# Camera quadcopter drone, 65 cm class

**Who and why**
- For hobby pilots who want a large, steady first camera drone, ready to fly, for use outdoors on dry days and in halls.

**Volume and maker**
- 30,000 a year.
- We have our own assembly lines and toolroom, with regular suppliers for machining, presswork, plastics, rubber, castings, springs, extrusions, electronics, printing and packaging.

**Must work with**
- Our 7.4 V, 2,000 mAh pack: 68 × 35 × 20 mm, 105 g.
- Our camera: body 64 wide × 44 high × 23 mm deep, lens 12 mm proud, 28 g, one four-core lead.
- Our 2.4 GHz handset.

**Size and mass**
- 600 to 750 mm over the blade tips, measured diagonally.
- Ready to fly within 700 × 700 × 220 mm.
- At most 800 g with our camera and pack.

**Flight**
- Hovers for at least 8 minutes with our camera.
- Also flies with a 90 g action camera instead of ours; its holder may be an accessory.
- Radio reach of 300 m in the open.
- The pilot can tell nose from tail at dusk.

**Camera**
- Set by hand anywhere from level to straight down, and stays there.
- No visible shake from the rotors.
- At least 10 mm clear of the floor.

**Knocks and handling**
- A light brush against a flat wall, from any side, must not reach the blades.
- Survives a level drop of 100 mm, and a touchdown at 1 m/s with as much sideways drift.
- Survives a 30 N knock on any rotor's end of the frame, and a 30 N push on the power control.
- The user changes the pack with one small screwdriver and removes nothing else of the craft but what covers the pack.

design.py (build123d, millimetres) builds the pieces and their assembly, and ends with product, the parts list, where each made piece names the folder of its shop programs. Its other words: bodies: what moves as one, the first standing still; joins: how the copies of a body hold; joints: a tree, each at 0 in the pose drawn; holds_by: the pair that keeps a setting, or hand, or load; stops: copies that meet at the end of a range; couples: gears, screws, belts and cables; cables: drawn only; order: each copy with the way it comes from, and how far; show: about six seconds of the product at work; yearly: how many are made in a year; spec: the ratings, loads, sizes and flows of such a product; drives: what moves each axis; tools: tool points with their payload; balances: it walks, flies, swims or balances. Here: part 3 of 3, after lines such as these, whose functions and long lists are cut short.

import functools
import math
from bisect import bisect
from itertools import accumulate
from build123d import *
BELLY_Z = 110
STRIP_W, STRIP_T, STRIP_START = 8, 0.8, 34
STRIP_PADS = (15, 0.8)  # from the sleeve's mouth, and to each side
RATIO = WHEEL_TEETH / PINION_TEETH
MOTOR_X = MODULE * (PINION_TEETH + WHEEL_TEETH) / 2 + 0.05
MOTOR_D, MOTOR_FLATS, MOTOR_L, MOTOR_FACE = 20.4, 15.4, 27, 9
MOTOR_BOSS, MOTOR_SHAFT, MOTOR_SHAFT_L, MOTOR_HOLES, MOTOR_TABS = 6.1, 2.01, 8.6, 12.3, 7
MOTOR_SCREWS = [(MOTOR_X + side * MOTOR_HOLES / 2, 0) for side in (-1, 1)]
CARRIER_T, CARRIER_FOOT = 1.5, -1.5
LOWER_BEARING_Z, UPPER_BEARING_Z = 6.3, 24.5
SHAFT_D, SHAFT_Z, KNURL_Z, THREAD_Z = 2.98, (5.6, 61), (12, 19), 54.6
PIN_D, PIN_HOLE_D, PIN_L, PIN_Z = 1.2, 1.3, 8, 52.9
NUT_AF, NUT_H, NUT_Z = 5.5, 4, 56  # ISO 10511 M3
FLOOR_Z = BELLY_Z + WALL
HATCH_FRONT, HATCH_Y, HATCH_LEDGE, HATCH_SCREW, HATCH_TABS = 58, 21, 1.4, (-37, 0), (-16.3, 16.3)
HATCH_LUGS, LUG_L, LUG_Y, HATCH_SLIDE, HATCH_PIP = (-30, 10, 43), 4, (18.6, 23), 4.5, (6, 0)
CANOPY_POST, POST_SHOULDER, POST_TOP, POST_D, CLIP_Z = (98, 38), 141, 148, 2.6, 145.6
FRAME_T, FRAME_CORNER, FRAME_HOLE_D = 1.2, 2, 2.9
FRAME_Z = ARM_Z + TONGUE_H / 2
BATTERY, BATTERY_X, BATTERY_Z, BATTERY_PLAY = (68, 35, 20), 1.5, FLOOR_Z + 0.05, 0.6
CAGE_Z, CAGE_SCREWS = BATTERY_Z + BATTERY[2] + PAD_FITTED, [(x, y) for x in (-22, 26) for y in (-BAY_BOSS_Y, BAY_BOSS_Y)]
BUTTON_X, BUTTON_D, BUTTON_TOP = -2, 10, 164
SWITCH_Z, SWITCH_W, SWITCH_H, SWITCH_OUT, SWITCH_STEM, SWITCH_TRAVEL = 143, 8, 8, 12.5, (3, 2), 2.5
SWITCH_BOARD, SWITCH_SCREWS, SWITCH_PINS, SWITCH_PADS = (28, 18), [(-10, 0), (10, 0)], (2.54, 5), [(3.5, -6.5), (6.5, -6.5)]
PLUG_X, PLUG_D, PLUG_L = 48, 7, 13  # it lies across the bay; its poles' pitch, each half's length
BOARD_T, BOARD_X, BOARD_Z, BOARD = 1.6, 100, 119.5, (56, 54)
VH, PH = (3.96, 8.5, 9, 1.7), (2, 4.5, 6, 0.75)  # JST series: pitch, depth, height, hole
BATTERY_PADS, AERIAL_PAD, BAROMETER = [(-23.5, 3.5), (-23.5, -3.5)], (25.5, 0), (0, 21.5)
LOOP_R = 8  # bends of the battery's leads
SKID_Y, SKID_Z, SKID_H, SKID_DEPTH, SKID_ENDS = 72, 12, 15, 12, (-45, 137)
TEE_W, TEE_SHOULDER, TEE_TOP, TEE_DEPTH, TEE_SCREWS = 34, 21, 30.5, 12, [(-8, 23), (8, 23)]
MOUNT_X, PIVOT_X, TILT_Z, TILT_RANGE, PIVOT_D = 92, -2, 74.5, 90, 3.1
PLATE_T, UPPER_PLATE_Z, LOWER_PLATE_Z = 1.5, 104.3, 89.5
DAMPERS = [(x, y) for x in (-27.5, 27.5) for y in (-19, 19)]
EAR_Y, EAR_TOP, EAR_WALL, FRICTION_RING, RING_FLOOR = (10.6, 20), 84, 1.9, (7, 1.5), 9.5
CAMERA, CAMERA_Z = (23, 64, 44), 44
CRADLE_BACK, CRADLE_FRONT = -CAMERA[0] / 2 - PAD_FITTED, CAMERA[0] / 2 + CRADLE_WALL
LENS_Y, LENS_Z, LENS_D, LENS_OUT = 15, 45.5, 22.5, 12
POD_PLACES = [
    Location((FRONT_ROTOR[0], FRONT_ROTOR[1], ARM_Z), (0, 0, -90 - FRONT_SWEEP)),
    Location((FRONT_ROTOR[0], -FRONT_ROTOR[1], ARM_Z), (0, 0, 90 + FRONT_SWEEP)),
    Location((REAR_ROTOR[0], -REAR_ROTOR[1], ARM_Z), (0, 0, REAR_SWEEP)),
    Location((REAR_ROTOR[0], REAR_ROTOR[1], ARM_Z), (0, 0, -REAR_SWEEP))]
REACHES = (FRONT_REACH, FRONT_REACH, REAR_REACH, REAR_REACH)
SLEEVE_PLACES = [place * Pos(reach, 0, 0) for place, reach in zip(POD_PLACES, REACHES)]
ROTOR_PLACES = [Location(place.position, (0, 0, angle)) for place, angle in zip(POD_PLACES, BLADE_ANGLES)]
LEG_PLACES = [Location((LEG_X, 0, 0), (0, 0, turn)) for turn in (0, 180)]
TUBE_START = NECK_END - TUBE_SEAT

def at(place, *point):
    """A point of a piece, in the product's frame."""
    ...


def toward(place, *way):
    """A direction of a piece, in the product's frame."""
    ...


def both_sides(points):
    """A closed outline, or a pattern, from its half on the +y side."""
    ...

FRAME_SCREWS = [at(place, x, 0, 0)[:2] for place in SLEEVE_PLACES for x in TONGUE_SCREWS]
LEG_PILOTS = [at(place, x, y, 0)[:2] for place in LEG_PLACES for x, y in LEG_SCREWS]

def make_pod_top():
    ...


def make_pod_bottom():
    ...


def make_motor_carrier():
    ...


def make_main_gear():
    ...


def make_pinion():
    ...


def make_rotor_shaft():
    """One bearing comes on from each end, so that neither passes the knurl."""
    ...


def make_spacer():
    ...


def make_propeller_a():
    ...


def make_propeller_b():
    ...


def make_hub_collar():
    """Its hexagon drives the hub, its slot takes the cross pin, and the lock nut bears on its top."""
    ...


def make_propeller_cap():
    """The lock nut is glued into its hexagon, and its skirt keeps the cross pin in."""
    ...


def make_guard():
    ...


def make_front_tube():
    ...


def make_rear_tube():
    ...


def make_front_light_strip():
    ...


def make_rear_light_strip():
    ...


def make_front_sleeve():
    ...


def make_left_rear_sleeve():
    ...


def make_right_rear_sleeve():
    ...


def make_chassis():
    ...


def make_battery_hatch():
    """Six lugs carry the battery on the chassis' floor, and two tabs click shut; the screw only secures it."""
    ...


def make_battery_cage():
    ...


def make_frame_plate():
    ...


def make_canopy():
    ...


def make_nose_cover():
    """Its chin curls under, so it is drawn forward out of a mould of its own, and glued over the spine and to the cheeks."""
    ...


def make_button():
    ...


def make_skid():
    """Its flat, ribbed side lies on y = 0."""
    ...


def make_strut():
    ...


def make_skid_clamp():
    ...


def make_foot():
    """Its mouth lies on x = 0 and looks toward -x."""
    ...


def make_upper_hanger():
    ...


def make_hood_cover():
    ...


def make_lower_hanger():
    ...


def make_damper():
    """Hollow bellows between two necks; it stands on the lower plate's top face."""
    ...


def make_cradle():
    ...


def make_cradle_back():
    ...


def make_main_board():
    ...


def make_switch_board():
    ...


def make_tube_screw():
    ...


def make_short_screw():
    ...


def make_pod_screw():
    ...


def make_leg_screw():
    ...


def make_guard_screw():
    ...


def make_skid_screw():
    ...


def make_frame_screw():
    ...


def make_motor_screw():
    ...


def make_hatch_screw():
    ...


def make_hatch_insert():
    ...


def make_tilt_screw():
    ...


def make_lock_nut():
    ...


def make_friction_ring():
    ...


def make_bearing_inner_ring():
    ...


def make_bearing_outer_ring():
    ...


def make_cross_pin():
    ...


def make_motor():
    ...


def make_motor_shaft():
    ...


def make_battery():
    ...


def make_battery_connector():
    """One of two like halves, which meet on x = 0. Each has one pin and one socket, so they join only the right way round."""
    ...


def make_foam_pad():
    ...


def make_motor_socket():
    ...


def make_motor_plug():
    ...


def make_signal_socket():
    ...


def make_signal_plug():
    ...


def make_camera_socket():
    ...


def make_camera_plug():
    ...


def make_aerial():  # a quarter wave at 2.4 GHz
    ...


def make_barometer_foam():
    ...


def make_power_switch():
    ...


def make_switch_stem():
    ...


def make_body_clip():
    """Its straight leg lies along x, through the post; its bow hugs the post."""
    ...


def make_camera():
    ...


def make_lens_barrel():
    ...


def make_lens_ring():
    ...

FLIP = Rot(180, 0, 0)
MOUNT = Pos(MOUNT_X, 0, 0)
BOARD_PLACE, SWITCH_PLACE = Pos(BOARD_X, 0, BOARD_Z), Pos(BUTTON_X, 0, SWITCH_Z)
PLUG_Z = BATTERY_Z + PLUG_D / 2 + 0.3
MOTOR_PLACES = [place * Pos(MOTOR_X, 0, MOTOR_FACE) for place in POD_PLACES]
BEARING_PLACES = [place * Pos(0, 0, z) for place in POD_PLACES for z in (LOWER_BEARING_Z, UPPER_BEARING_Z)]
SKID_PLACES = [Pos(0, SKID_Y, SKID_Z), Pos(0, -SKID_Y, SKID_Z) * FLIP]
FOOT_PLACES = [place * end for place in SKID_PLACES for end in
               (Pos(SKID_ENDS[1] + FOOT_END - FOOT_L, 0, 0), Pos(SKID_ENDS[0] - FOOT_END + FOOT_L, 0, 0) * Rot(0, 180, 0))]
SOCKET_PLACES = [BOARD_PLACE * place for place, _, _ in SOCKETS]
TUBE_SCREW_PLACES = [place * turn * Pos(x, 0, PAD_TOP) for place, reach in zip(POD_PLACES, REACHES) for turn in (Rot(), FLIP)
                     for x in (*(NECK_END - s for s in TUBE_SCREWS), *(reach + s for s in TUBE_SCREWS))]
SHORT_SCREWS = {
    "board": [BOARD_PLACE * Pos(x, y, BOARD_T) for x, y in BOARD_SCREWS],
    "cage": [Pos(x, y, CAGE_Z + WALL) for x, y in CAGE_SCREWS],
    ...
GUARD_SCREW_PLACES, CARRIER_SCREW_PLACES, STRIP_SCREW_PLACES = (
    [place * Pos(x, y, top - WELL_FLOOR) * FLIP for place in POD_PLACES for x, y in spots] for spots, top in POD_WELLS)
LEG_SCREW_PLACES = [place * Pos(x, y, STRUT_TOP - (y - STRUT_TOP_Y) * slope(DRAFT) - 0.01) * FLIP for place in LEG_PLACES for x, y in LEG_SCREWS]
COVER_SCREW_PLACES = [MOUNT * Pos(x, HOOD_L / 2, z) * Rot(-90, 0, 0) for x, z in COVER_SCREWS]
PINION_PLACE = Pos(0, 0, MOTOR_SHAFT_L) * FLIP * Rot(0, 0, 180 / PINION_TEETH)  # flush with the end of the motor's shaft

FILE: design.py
SKID_SCREW_PLACES = [place * Pos(x, SKID_Y + TEE_DEPTH, z) * Rot(-90, 0, 0) for place in LEG_PLACES for x, z in TEE_SCREWS]
PIVOT = MOUNT * Pos(PIVOT_X, 0, TILT_Z) * Rot(90, 0, 0)  # its z runs toward -y
EAR_SEAT = EAR_Y[0] + EAR_WALL + 0.08  # screw head and nut lie inside the ears
NUT_PLACES = [*(place * Pos(0, 0, NUT_Z) for place in ROTOR_PLACES), PIVOT * Pos(0, 0, EAR_SEAT)]
PAD_PLACES = [Pos(BATTERY_X, 0, CAGE_Z) * FLIP, MOUNT * Pos(CRADLE_BACK, 8, CAMERA_Z) * Rot(0, 90, 0)]

if __name__ == "__main__":
    made = functools.cache(lambda make: make())
    assembly = Compound(children=[
        made(make_chassis),  # Chassis-1
        made(make_battery_hatch),  # Battery hatch-1
        Pos(*HATCH_SCREW, FLOOR_Z + 0.05) * FLIP * made(make_hatch_insert),  # Hatch insert-1
        Pos(*HATCH_SCREW, BELLY_Z) * FLIP * made(make_hatch_screw),  # Hatch screw-1
        made(make_battery_cage),  # Battery cage-1
        Pos(0, 0, FRAME_Z) * made(make_frame_plate),  # Frame plate-1
        made(make_canopy),  # Canopy-1
        made(make_nose_cover),  # Nose cover-1
        *[Pos(x, y, CLIP_Z) * Rot(0 if y < 0 else 180, 0, 0) * made(make_body_clip) for x, y in both_sides([CANOPY_POST])],  # Body clip
        BOARD_PLACE * made(make_main_board),  # Main board-1
        BOARD_PLACE * Pos(*BAROMETER, BOARD_T) * made(make_barometer_foam),  # Barometer foam-1
        BOARD_PLACE * Pos(*AERIAL_PAD, 0) * made(make_aerial),  # Aerial-1
        *[place * made(make_motor_socket) for place in SOCKET_PLACES[:4]],  # Motor socket
        *[place * made(make_motor_plug) for place in SOCKET_PLACES[:4]],  # Motor plug
        *[place * made(make_signal_socket) for place in SOCKET_PLACES[4:9]],  # Signal socket
        *[place * made(make_signal_plug) for place in SOCKET_PLACES[4:9]],  # Signal plug
        SOCKET_PLACES[9] * made(make_camera_socket),  # Camera socket-1
        SOCKET_PLACES[9] * made(make_camera_plug),  # Camera plug-1
        SWITCH_PLACE * Pos(0, 0, -BOARD_T) * made(make_switch_board),  # Switch board-1
        SWITCH_PLACE * made(make_power_switch),  # Power switch-1
        SWITCH_PLACE * made(make_switch_stem),  # Switch stem-1
        Pos(BUTTON_X, 0, 0) * made(make_button),  # Button-1
        Pos(BATTERY_X, 0, BATTERY_Z) * made(make_battery),  # Battery-1
        *[Pos(PLUG_X, 0, PLUG_Z) * Rot(0, 0, turn) * made(make_battery_connector) for turn in (90, -90)],  # Battery connector
        *[place * made(make_foam_pad) for place in PAD_PLACES],  # Foam pad
        *[place * made(make_front_sleeve) for place in SLEEVE_PLACES[:2]],  # Front sleeve
        SLEEVE_PLACES[2] * made(make_right_rear_sleeve),  # Right rear sleeve-1
        SLEEVE_PLACES[3] * made(make_left_rear_sleeve),  # Left rear sleeve-1
        *[place * Pos(TUBE_START, 0, 0) * made(make_front_tube) for place in POD_PLACES[:2]],  # Front tube
        *[place * Pos(TUBE_START, 0, 0) * made(make_rear_tube) for place in POD_PLACES[2:]],  # Rear tube
        *[place * Pos(STRIP_START, 0, -STRIP_T) * made(make_front_light_strip) for place in POD_PLACES[:2]],  # Front light strip
        *[place * Pos(STRIP_START, 0, -STRIP_T) * made(make_rear_light_strip) for place in POD_PLACES[2:]],  # Rear light strip
        *[place * made(make_pod_top) for place in POD_PLACES],  # Pod top
        *[place * made(make_pod_bottom) for place in POD_PLACES],  # Pod bottom
        *[place * made(make_motor_carrier) for place in POD_PLACES],  # Motor carrier
        *[place * made(make_motor) for place in MOTOR_PLACES],  # Motor
        *[place * made(make_motor_shaft) for place in MOTOR_PLACES],  # Motor shaft
        *[place * PINION_PLACE * made(make_pinion) for place in MOTOR_PLACES],  # Pinion
        *[place * made(make_main_gear) for place in POD_PLACES],  # Main gear
        *[place * made(make_bearing_outer_ring) for place in BEARING_PLACES],  # Bearing outer ring
        *[place * made(make_bearing_inner_ring) for place in BEARING_PLACES],  # Bearing inner ring
        *[place * made(make_rotor_shaft) for place in ROTOR_PLACES],  # Rotor shaft
        *[place * made(make_spacer) for place in ROTOR_PLACES],  # Spacer
        *[place * made(make_propeller_a) for place in ROTOR_PLACES[0::2]],  # Propeller A
        *[place * made(make_propeller_b) for place in ROTOR_PLACES[1::2]],  # Propeller B
        *[place * made(make_hub_collar) for place in ROTOR_PLACES],  # Hub collar
        *[place * Pos(0, PIN_L / 2, PIN_Z) * Rot(90, 0, 0) * made(make_cross_pin) for place in ROTOR_PLACES],  # Cross pin
        *[place * made(make_propeller_cap) for place in ROTOR_PLACES],  # Propeller cap
        *[place * made(make_lock_nut) for place in NUT_PLACES],  # Lock nut
        *[place * made(make_guard) for place in POD_PLACES],  # Guard
        *[place * made(make_strut) for place in LEG_PLACES],  # Strut
        *[place * made(make_skid_clamp) for place in LEG_PLACES],  # Skid clamp
        *[place * made(make_skid) for place in SKID_PLACES],  # Skid
        *[place * made(make_foot) for place in FOOT_PLACES],  # Foot
        MOUNT * made(make_upper_hanger),  # Upper hanger-1
        MOUNT * made(make_lower_hanger),  # Lower hanger-1
        MOUNT * made(make_hood_cover),  # Hood cover-1
        *[MOUNT * Pos(x, y, LOWER_PLATE_Z + PLATE_T) * made(make_damper) for x, y in DAMPERS],  # Damper
        MOUNT * made(make_cradle),  # Cradle-1
        MOUNT * made(make_cradle_back),  # Cradle back-1
        MOUNT * made(make_camera),  # Camera-1
        MOUNT * Pos(0, LENS_Y, LENS_Z) * made(make_lens_barrel),  # Lens barrel-1
        MOUNT * Pos(0, LENS_Y, LENS_Z) * made(make_lens_ring),  # Lens ring-1
        *[PIVOT * Pos(0, 0, side * (RING_FLOOR + EAR_Y[0]) / 2) * made(make_friction_ring) for side in (1, -1)],  # Friction ring
        PIVOT * FLIP * Pos(0, 0, EAR_SEAT) * made(make_tilt_screw),  # Tilt screw-1
        *[place * made(make_tube_screw) for place in TUBE_SCREW_PLACES + COVER_SCREW_PLACES],  # Tube screw
        *[place * made(make_short_screw) for places in SHORT_SCREWS.values() for place in places],  # Short screw
        *[place * made(make_pod_screw) for place in CARRIER_SCREW_PLACES + STRIP_SCREW_PLACES],  # Pod screw
        *[place * made(make_leg_screw) for place in LEG_SCREW_PLACES],  # Leg screw
        *[place * made(make_guard_screw) for place in GUARD_SCREW_PLACES],  # Guard screw
        *[place * made(make_skid_screw) for place in SKID_SCREW_PLACES],  # Skid screw
        *[Pos(x, y, FRAME_Z + FRAME_T) * made(make_frame_screw) for x, y in FRAME_SCREWS],  # Frame screw
        *[place * Pos(x, y, MOTOR_FACE + CARRIER_T) * made(make_motor_screw) for place in POD_PLACES for x, y in MOTOR_SCREWS],  # Motor screw
    ])


# The product

def copies(name, *numbers):
    return [f"{name}-{n}" for n in numbers]


def short_screws(where):
    first = 1 + sum(len(SHORT_SCREWS[key]) for key in list(SHORT_SCREWS)[:list(SHORT_SCREWS).index(where)])
    return copies("Short screw", *range(first, first + len(SHORT_SCREWS[where])))


def put(names, way=None, travel=25):
    names = [names] if isinstance(names, str) else names
    return {"put": names, "from": list(way), "travel": travel} if way else {"put": names}


ABOVE, BELOW, AHEAD, BEHIND = (0, 0, 1), (0, 0, -1), (1, 0, 0), (-1, 0, 0)
ARMS = ("front left", "front right", "rear right", "rear left")
TUBES = copies("Front tube", 1, 2) + copies("Rear tube", 1, 2)
STRIPS = copies("Front light strip", 1, 2) + copies("Rear light strip", 1, 2)
SLEEVES = [*copies("Front sleeve", 1, 2), "Right rear sleeve-1", "Left rear sleeve-1"]
PROPELLERS = ["Propeller A-1", "Propeller B-1", "Propeller A-2", "Propeller B-2"]
SPIN = (-1, 1, -1, 1)  # anticlockwise from above


def arm_steps(n):
    """One arm, built upside down in its pod's top. The leads' plugs go ahead through the tube and the sleeve's window."""
    name, inward, screws = ARMS[n - 1], toward(POD_PLACES[n - 1], 1, 0, 0), 8 * (n - 1)
    bearing = lambda k: [f"Bearing outer ring-{k}", f"Bearing inner ring-{k}"]
    return [
        {"group": f"{name} motor", "steps": [put([f"Motor-{n}", f"Motor shaft-{n}"]), put(f"Pinion-{n}", ABOVE, 10)]},
        {"group": f"{name} shaft", "steps": [put(f"Rotor shaft-{n}"), put(f"Main gear-{n}", ABOVE, 55)]},
        {"group": f"{name} drive", "steps": [
            put(f"Motor carrier-{n}"), put(bearing(2 * n - 1), ABOVE, 10), put(f"@{name} motor", BELOW),
            put(copies("Motor screw", 2 * n - 1, 2 * n), ABOVE, 12), put(f"@{name} shaft", ABOVE, 15)]},
        {"group": f"{name} arm", "steps": [
            put(f"Pod top-{n}"), put(bearing(2 * n), BELOW, 35), put(f"@{name} drive", BELOW, 65),
            put(STRIPS[n - 1], BELOW, 15), put(TUBES[n - 1], inward, REACHES[n - 1]), put(f"Pod bottom-{n}", BELOW, 30),
            put(copies("Pod screw", 2 * n - 1, 2 * n, 8 + n), BELOW, 35),
            put(copies("Tube screw", screws + 1, screws + 2), ABOVE, 10), put(copies("Tube screw", screws + 5, screws + 6), BELOW, 10),
            put(SLEEVES[n - 1], inward, 32),
            put(copies("Tube screw", screws + 3, screws + 4), ABOVE, 10), put(copies("Tube screw", screws + 7, screws + 8), BELOW, 10)]},
        put(f"@{name} arm", ABOVE, 40)]


def rotor_steps(n):
    return [
        put(f"Guard-{n}", toward(POD_PLACES[n - 1], -1, 0, 0), 20), put(copies("Guard screw", 2 * n - 1, 2 * n), BELOW, 35),
        put(f"Spacer-{n}", ABOVE, 40), put(PROPELLERS[n - 1], ABOVE, 40), put(f"Hub collar-{n}", ABOVE, 18),
        put(f"Cross pin-{n}", toward(ROTOR_PLACES[n - 1], 0, 1, 0), 14),
        {"group": f"cap {n}", "steps": [put(f"Propeller cap-{n}"), put(f"Lock nut-{n}", BELOW, 10)]}, put(f"@cap {n}", ABOVE, 14)]


def leg_steps(n):
    out = toward(LEG_PLACES[n - 1], 0, 1, 0)
    inward = tuple(-v for v in out)
    return [
        {"group": f"leg {n}", "steps": [
            put(f"Strut-{n}"), put(f"Skid-{n}", inward), put(f"Skid clamp-{n}", inward, 15), put(copies("Skid screw", 2 * n - 1, 2 * n), out),
            put(f"Foot-{2 * n - 1}", AHEAD), put(f"Foot-{2 * n}", BEHIND)]},
        put(f"@leg {n}", BELOW, 15)]


def lead(d, colour, *stations):
    """A cable through (place, point, direction) stations; a fourth item names a moving body."""
    return {"d": d, "finish": f"{colour} plastic",
            "through": [[(*body_name, "frame")[0], at(place, *point), toward(place, *way)] for place, point, way, *body_name in stations]}


def into_plug(number, series, pin):
    """The last station of a lead: down into one pole of a plug on the main board."""
    return SOCKET_PLACES[number], (pin * series[0] / 2, 0, series[2] + 1.6), BELOW


def arm_leads(n):
    """Motor and light leads, from the pod through the tube and the sleeve's window to the board.
    The anticlockwise rotors have red and black changed over at the motor."""
    pod, root, leads = POD_PLACES[n - 1], SLEEVE_PLACES[n - 1], []
    for pole, colour in ((1, "red"), (-1, "black")):
        side = -pole * SPIN[n - 1]
        leads.append(lead(
            1.3, colour, (pod, (MOTOR_X + MOTOR_TABS, 3 * side, MOTOR_FACE - MOTOR_L - 2.5), (0.7, 0.7 * side, 0.15)),
            (pod, (30.6, 6.8 * side, -13.5), (0.25, 0.05 * side, 1)), (pod, (36, 6.6 * side, -0.5), (1, -0.1 * side, 1)),
            (pod, (TUBE_START + 2, 3.6 * side, 3.6), AHEAD), (root, (14, 2.8 * side, 3.6), AHEAD), (root, (23, 2.6 * side, 7.2), (1, 0, 0.7)),
            (root, (33, 2.6 * side, 13 + 0.8 * pole), (1, 0, 0.35)), into_plug(n - 1, VH, pole)))
        leads.append(lead(
            0.8, colour, (root, (STRIP_PADS[0], STRIP_PADS[1] * pole, 0.1), (1, 0, 0.5)), (root, (23.5, 0.8 * pole, 7), (1, 0, 0.8)),
            (root, (32, 0.8 * pole, 11.2), (1, 0, 0.1)), (SOCKET_PLACES[n + 3], (pole * PH[0] / 2, 0, PH[2] + 4), BELOW), into_plug(n + 3, PH, pole)))
    return leads


def bend(start, heading, inward, degrees):
    """Stations round a bend of a battery lead."""
    start, heading, inward = Vector(start), Vector(heading), Vector(inward).normalized()
    turns = [(math.sin(math.radians(a)), math.cos(math.radians(a))) for a in range(0, degrees + 1, 45)]
    return [(Location(), tuple(start + (heading * s + inward * (1 - c)) * LOOP_R), tuple(heading * c + inward * s)) for s, c in turns]

def body_leads():
    """The battery's leads have loops, so that the connector comes out of the hatch; then the leads of the switch and the camera."""
    here, leads, high = Location(), [], BOARD_Z + BOARD_T + LOOP_R
    lean = (math.sqrt(4 * LOOP_R ** 2 - (high - PLUG_Z) ** 2), 0, high - PLUG_Z)
    for side, colour, (pad_x, pad_y), (x, y) in zip((1, -1), ("red", "black"), BATTERY_PADS, SWITCH_PADS):
        pole = PLUG_X + side * PLUG_D / 2
        loop = lambda way: bend((pole, way * PLUG_L, PLUG_Z), (0, way, 0), lean, 180)
        leads.append(lead(2.6, colour, *loop(-1), *bend((pole + lean[0], pad_y - LOOP_R, high), (0, 1, 0), BEHIND, 90),
                          (here, (BATTERY_X + BATTERY[0] / 2, pad_y, high - 0.5), BEHIND)))
        leads.append(lead(2.6, colour, *loop(1), *bend((pole + lean[0], pad_y + LOOP_R, high), (0, -1, 0), AHEAD, 90),
                          *bend((BOARD_X + pad_x - LOOP_R, pad_y, high), AHEAD, BELOW, 90)))
        leads.append(lead(0.8, "red" if side > 0 else "white", (SWITCH_PLACE, (x, y, 0), ABOVE), (SWITCH_PLACE, (x + 8, y - 2 - side / 2, 5), AHEAD),
                          (here, (60, -15 - side / 2, 144), (1, -0.15, -0.05)), (SOCKET_PLACES[8], (-side - 8, 2, 19), (1, -0.3, -0.4)), into_plug(8, PH, -side)))
    leads.append(lead(1.6, "black", (MOUNT, (0, 24, CAMERA_Z + CAMERA[2] / 2), ABOVE, "camera"), (MOUNT, (6, 26, 75), (1, 0.1, 0.6), "camera"),
                      (MOUNT, (20, 17, 78), (0.1, -1, 0.1)), (MOUNT, (16, 2, 87), (-0.2, -0.4, 1)), (MOUNT, (13, 0, 102), (-0.2, 0, 1)),
                      (SOCKET_PLACES[9], (0, 0, PH[2] + 1.6), BELOW)))
    return leads


def moulded(name, material, finish):
    return {name: {"folder": name.lower().replace(" ", "_"), "material": material, "finish": finish}}


def bought(name, what, material, finish, grams, **more):
    return {name: {"bought": what, "material": material, "finish": finish, "grams": grams, **more}}


YELLOW, BLACK, GLOSS, SMOKED = "#ffd800 plastic", "#222224 plastic", "#111113 plastic", "#2b2729 plastic"
MOTOR = "brushed DC motor 132, 7.4 V, 42000 rpm, 25 W, with knurled shaft and suppression capacitor"
CAMERA_UNIT, SWITCH = "720p camera with microSD recorder, 7.4 V 1.5 W", "PCB latching push switch 8 x 8, self-locking"

product = {
    "name": "Camera quadcopter, 65 cm class",
    "yearly": 30000,
    "pieces": {
        **{k: v for name in ("Chassis", "Battery hatch", "Battery cage", "Propeller A", "Propeller B", "Strut", "Skid", "Skid clamp", "Upper hanger",
                             "Lower hanger", "Hood cover", "Cradle", "Cradle back") for k, v in moulded(name, "ABS", BLACK).items()},
        **{k: v for name in ("Canopy", "Button", "Front sleeve", "Left rear sleeve", "Right rear sleeve", "Pod top", "Pod bottom", "Propeller cap")
           for k, v in moulded(name, "ABS", YELLOW).items()},
        **moulded("Nose cover", "ABS", GLOSS), **moulded("Guard", "PP", BLACK), **moulded("Motor carrier", "PA6-GF30", BLACK),
        **moulded("Main gear", "acetal (POM)", "white plastic"), **moulded("Spacer", "acetal (POM)", "white plastic"),
        **moulded("Foot", "foam", "#303032 plastic"), **moulded("Damper", "silicone", "black rubber"), **moulded("Hub collar", "zinc", "zinc"),
        "Front tube": {"folder": "front_tube", "material": "PC", "finish": SMOKED},
        "Rear tube": {"folder": "rear_tube", "material": "PC", "finish": SMOKED},
        "Frame plate": {"folder": "frame_plate", "material": "aluminium 5052-H32", "finish": "aluminium"},
        "Pinion": {"folder": "pinion", "material": "brass C360", "finish": "brass"},
        "Rotor shaft": {"folder": "rotor_shaft", "material": "stainless steel 304", "finish": "stainless steel",
                        "threads": [{"male": True, "d": 3, "pitch": 0.5, "from": [0, 0, THREAD_Z], "to": [0, 0, SHAFT_Z[1]]}]},
        "Main board": {"folder": "main_board", "material": "FR4", "finish": "#1c5fa8 plastic"},
        "Switch board": {"folder": "switch_board", "material": "FR4", "finish": "green plastic"},
        "Front light strip": {"folder": "front_light_strip", "material": "FR4", "finish": "white plastic"},
        "Rear light strip": {"folder": "rear_light_strip", "material": "FR4", "finish": "white plastic"},
        **bought("Motor", MOTOR, "steel", "zinc steel", 20, threads=[
            {"male": False, "d": 2, "pitch": 0.4, "from": [x - MOTOR_X, 0, 0], "to": [x - MOTOR_X, 0, -4]} for x, _ in MOTOR_SCREWS]),
        **bought("Motor shaft", MOTOR, "steel", "steel", 1),
        **bought("Battery", "lithium polymer battery, 2 cells, 7.4 V 2000 mAh 25C, with protection board, thermistor and balance lead", "lithium cell", "#1238c8 plastic", 105),
        **bought("Battery connector", "4 mm bullet connector, two poles, polarised, 60 A", "PA6", "red plastic", 3),
        **bought("Foam pad", "self-adhesive soft PU foam pad 20 x 12 x 1.5", "foam", "black rubber", 0.02),
        **bought("Motor socket", "JST VH header, 2 poles, 10 A", "PA6", "white plastic", 0.5),
        **bought("Motor plug", "JST VH plug, 2 poles, 10 A", "PA6", "white plastic", 0.6),
        **bought("Signal socket", "JST PH header, 2 poles, 2 A", "PA6", "white plastic", 0.1),
        **bought("Signal plug", "JST PH plug, 2 poles, 2 A", "PA6", "white plastic", 0.1),
        **bought("Camera socket", "JST PH header, 4 poles, 2 A", "PA6", "white plastic", 0.2),
        **bought("Camera plug", "JST PH plug, 4 poles, 2 A", "PA6", "white plastic", 0.2),
        **bought("Aerial", "wire aerial 2.4 GHz, 31 mm", "copper", "white plastic", 0.1),
        **bought("Barometer foam", "self-adhesive open-cell foam cap 6 x 6 x 4", "foam", "black rubber", 0.01),
        **bought("Power switch", SWITCH, "PA6", "black plastic", 0.84), **bought("Switch stem", SWITCH, "acetal (POM)", "white plastic", 0.11),
        **bought("Camera", CAMERA_UNIT, "ABS", YELLOW, 24), **bought("Lens barrel", CAMERA_UNIT, "ABS", GLOSS, 3), **bought("Lens ring", CAMERA_UNIT, "ABS", "chrome", 1),
        **bought("Body clip", "R-clip 0.8 mm for model body posts", "spring steel", "zinc steel", 0.12, flexible=True),
        "Bearing outer ring": {"bought": "BEARING 683"}, "Bearing inner ring": {"bought": "BEARING 683"},
        "Cross pin": {"bought": "ISO2338 1.2x8"}, "Friction ring": {"bought": "ORING 7x1.5"},
        "Tilt screw": {"bought": "ISO7045 M3x30", "finish": "blackened steel"}, "Lock nut": {"bought": "ISO10511 M3"}, "Motor screw": {"bought": "ISO7045 M2x4"},
        "Tube screw": {"bought": "TAPPING 1.7x6"}, "Short screw": {"bought": "TAPPING 2x6", "finish": "blackened steel"}, "Pod screw": {"bought": "TAPPING 2x8"},
        "Guard screw": {"bought": "TAPPING 2x12"}, "Skid screw": {"bought": "TAPPING 2.6x18", "finish": "blackened steel"}, "Frame screw": {"bought": "TAPPING 2.6x20"},
        "Leg screw": {"bought": "TAPPING 2x8", "finish": "blackened steel"},
        "Hatch screw": {"bought": "ISO7045 M2x5", "finish": "blackened steel"}, "Hatch insert": {"bought": "INSERT M2x4"},
    },
    "bodies": {
        "frame": ["Chassis-1"],
        **{f"{name} rotor": [PROPELLERS[n - 1], *copies("Bearing inner ring", 2 * n - 1, 2 * n),
                             *(f"{piece}-{n}" for piece in ("Rotor shaft", "Main gear", "Spacer", "Hub collar", "Cross pin", "Propeller cap", "Lock nut"))]
           for n, name in enumerate(ARMS, 1)},
        **{f"{name} armature": [f"Motor shaft-{n}", f"Pinion-{n}"] for n, name in enumerate(ARMS, 1)},
        "camera": ["Cradle-1", "Cradle back-1", "Camera-1", "Lens barrel-1", "Lens ring-1", "Tilt screw-1", "Lock nut-5", "Foam pad-2", *short_screws("cradle")],
        "button": ["Switch stem-1", "Button-1"],
    },
    "joins": [
        *([f"{gear}-{n}", f"{shaft}-{n}", "press"] for n in (1, 2, 3, 4) for gear, shaft in (("Pinion", "Motor shaft"), ("Main gear", "Rotor shaft"))),  # on knurls
        # Both outer rings are pressed to their lips. The cap's nut clamps only the upper inner ring; the shaft slides in the lower one.
        *([f"Bearing outer ring-{2 * n - k}", f"{seat}-{n}", "press"] for n in (1, 2, 3, 4) for k, seat in enumerate(("Pod top", "Motor carrier"))),
        *([f"Foot-{n}", f"Skid-{(n + 1) // 2}", "press"] for n in (1, 2, 3, 4)),
        *([f"{kind} plug-{n}", f"{kind} socket-{n}", "press"] for kind, count in (("Motor", 4), ("Signal", 5), ("Camera", 1)) for n in range(1, count + 1)),
        ["Battery connector-1", "Battery connector-2", "press"],
        ["Hatch insert-1", "Chassis-1", "press"], ["Battery hatch-1", "Chassis-1", "snap"],
        *([name, "Main board-1", "solder"] for name in [*copies("Motor socket", 1, 2, 3, 4), *copies("Signal socket", 1, 2, 3, 4, 5), "Camera socket-1", "Aerial-1"]),
        *([damper, plate, "snap"] for damper in copies("Damper", 1, 2, 3, 4) for plate in ("Upper hanger-1", "Lower hanger-1")),
        *([clip, "Chassis-1", "clamp"] for clip in copies("Body clip", 1, 2)),
        *([half, "Battery hatch-1", "rests"] for half in copies("Battery connector", 1, 2)),  # it lies loose on the hatch, on its four leads
        ["Foam pad-1", "Battery cage-1", "glue"], ["Foam pad-2", "Cradle back-1", "glue"],
        *([f"Lock nut-{n}", f"Propeller cap-{n}", "glue"] for n in (1, 2, 3, 4)),
        *([f"Motor screw-{k}", f"Motor-{(k + 1) // 2}", "glue"] for k in range(1, 9)),  # thread-locking compound
        ["Power switch-1", "Switch board-1", "solder"], ["Button-1", "Switch stem-1", "press"],
        ["Barometer foam-1", "Main board-1", "glue"], ["Nose cover-1", "Canopy-1", "glue"],
    ],
    "joints": [
        *({"name": f"{name} rotor", "type": "hinge", "on": "frame", "moves": f"{name} rotor", "at": at(place, 0, 0, UPPER_BEARING_Z), "axis": [0, 0, 1]}
          for name, place in zip(ARMS, POD_PLACES)),
        *({"name": f"{name} motor", "type": "hinge", "on": "frame", "moves": f"{name} armature", "at": at(place, 0, 0, 0), "axis": [0, 0, 1]}
          for name, place in zip(ARMS, MOTOR_PLACES)),
        # Set by hand and held by two squeezed O-rings
        {"name": "camera tilt", "type": "hinge", "on": "frame", "moves": "camera", "at": [MOUNT_X + PIVOT_X, 0, TILT_Z], "axis": [0, 1, 0], "range": [0, TILT_RANGE],
         "holds_by": ["Friction ring-1", "Cradle-1"]},
        # The switch latches 1.5 in and springs out at the next push.
        {"name": "power button", "type": "slide", "on": "frame", "moves": "button", "at": [BUTTON_X, 0, SWITCH_Z + SWITCH_OUT], "axis": [0, 0, -1],
         "range": [0, SWITCH_TRAVEL], "holds_by": ["Switch stem-1", "Power switch-1"]},
    ],
    "stops": [{"joint": "camera tilt", "at": end, "between": ["Cradle-1", "Lower hanger-1"]} for end in (0, TILT_RANGE)],
    "couples": [{"follows": f"{name} motor", "drive": f"{name} rotor", "ratio": -RATIO, "between": [f"Pinion-{n}", f"Main gear-{n}"]} for n, name in enumerate(ARMS, 1)],
    # The motor has 0.23 ohm and 1.68 mN m/A, and drives through 7 : 1 at 90%. Rated: 5.6 mN m at 3.8 A.
    # Peak: 7.1 mN m at 33,600 rpm and 4.75 A from a pack that has sagged to 7 V, for 3 N of thrust.
    "drives": [{"joint": f"{name} rotor", "by": [f"Motor-{n}", f"Motor shaft-{n}"], "rated": 0.035, "peak": 0.045, "speed": 28800, "brake": False} for n, name in enumerate(ARMS, 1)],
    # The payload is an action camera, which hangs in a deeper cradle in place of this one
    "tools": [{"on": "Cradle-1", "at": [MOUNT_X, 0, CAMERA_Z], "payload_kg": 0.09}],
    "balances": True,
    # Rails
    #   VBAT  7.4 V from the pack and its protection board through the bullet connector (16 AWG): 10 A in hover, 19 A at full thrust
    #   VAUX  7.4 V behind the resettable 1.1 A fuse F1, which guards all thin leads: 0.4 A for the lights and the power button
    #   VSW   7.4 V behind the power button (28 AWG pair to J9): 0.3 A for the regulator and the camera; R1 and R2 measure it
    #   +3V3  3.3 V from U1: 60 mA for the controller U2, the motion sensor U3, the barometer U4 and the receiver U5
    # Loads
    #   Motors 1 to 4: VBAT, low-side MOSFETs Q1 to Q4 with flyback diodes, plugs J1 to J4, 22 AWG pairs, 4.75 A each at full thrust
    #     A 10 milliohm shunt under each MOSFET tells U2 the motor's current. U2 ends a pulse at 9 A, and stops all motors if that lasts 0.2 s (a blocked rotor)
    #   Light strips 1 to 4: VAUX, MOSFET Q5, plugs J5 to J8, 28 AWG pairs, 25 mA in front and 35 mA at the rear
    #   Camera: VSW to its own converter and two control lines, plug J10 under the board, four-core lead, 0.2 A
    #   Aerial: 31 mm of wire, soldered into J12
    # With the button out the controller has no supply, the gates are pulled low and all four motors stop.
    # The controller's firmware is not part of this design
    "cables": [*(cable for n in (1, 2, 3, 4) for cable in arm_leads(n)), *body_leads()],
    "order": [
        put("Chassis-1"), put("Hatch insert-1", BELOW, 10),
        {"group": "controller", "steps": [
            put("Main board-1"), put(copies("Motor socket", 1, 2, 3, 4) + copies("Signal socket", 1, 2, 3, 4, 5), ABOVE, 10),
            put("Camera socket-1", BELOW, 10), put(["Barometer foam-1", "Aerial-1"], ABOVE, 12)]},
        put("@controller", ABOVE, 40), put(short_screws("board"), ABOVE, 35),
        *(step for n in (1, 2, 3, 4) for step in arm_steps(n)),
        put("Frame plate-1", ABOVE, 30), put(copies("Frame screw", *range(1, 9)), ABOVE, 35), put(short_screws("bay"), ABOVE),
        {"group": "cage", "steps": [put("Battery cage-1"), put("Foam pad-1", BELOW, 15)]}, put("@cage", ABOVE, 30), put(short_screws("cage"), ABOVE),
        {"group": "switch", "steps": [put("Switch board-1"), put(["Power switch-1", "Switch stem-1"], ABOVE, 10), put("Button-1", ABOVE, 10)]},
        put("@switch", ABOVE, 15), put(short_screws("switch"), ABOVE, 30),
        put(copies("Motor plug", 1, 2, 3, 4) + copies("Signal plug", 1, 2, 3, 4, 5), ABOVE, 30),
        {"group": "cover", "steps": [put("Canopy-1"), put("Nose cover-1", AHEAD, 50)]},
        put("@cover", ABOVE, 70), put(copies("Body clip", 1, 2), BEHIND, 10), put(short_screws("tail"), BEHIND, 12),
        *leg_steps(1), *leg_steps(2), put(copies("Leg screw", *range(1, len(LEG_PILOTS) + 1)), BELOW, 30),
        {"group": "back", "steps": [put("Cradle back-1"), put("Foam pad-2", AHEAD, 5)]},
        {"group": "cradle", "steps": [
            put("Cradle-1"), put(["Camera-1", "Lens barrel-1", "Lens ring-1"], BEHIND, 40), put("@back", BEHIND, 10), put(short_screws("cradle"), BEHIND, 12)]},
        {"group": "mount", "steps": [
            put("Lower hanger-1"), put("Hood cover-1", (0, 1, 0), 8), put(copies("Tube screw", 33, 34), (0, 1, 0), 10),
            put(copies("Damper", 1, 2, 3, 4), ABOVE, 10), put("Upper hanger-1", ABOVE, 10),
            put("Friction ring-1", (0, -1, 0), 5), put("Friction ring-2", (0, 1, 0), 5), put("@cradle", BELOW, 20),
            put("Lock nut-5", BEHIND, 16), put("Tilt screw-1", (0, 1, 0), 42)]},
        put("Camera plug-1", BELOW, 20), put("@mount", BELOW, 15), put(short_screws("mount"), BELOW, 25),
        put("Battery-1", BELOW, 30),
        {"group": "connector", "steps": [put("Battery connector-1"), put("Battery connector-2", (0, -1, 0), 8)]}, put("@connector", BELOW, 12),
        {"put": ["Battery hatch-1"], "path": [[-HATCH_SLIDE, 0, 0], [0, 0, -3], [-9, 0, 0], [0, 0, -12]]}, put("Hatch screw-1", BELOW, 12),
        *(step for n in (1, 2, 3, 4) for step in rotor_steps(n)),
    ],
    "show": [
        {"move": {"power button": SWITCH_TRAVEL}, "seconds": 0.4}, {"move": {"power button": 1.5}, "seconds": 0.2}, {"light": True, "seconds": 0.4},
        {"move": {f"{name} rotor": 360 * way for name, way in zip(ARMS, SPIN)}, "seconds": 1.2, "steady": True},
        {"move": {"camera tilt": 85, **{f"{name} rotor": 1440 * way for name, way in zip(ARMS, SPIN)}}, "seconds": 2, "steady": True},
        {"move": {"camera tilt": 0, **{f"{name} rotor": 2520 * way for name, way in zip(ARMS, SPIN)}}, "seconds": 2, "steady": True},
    ],
    "spec": {"grams": 630, "volts": 7.4},
}
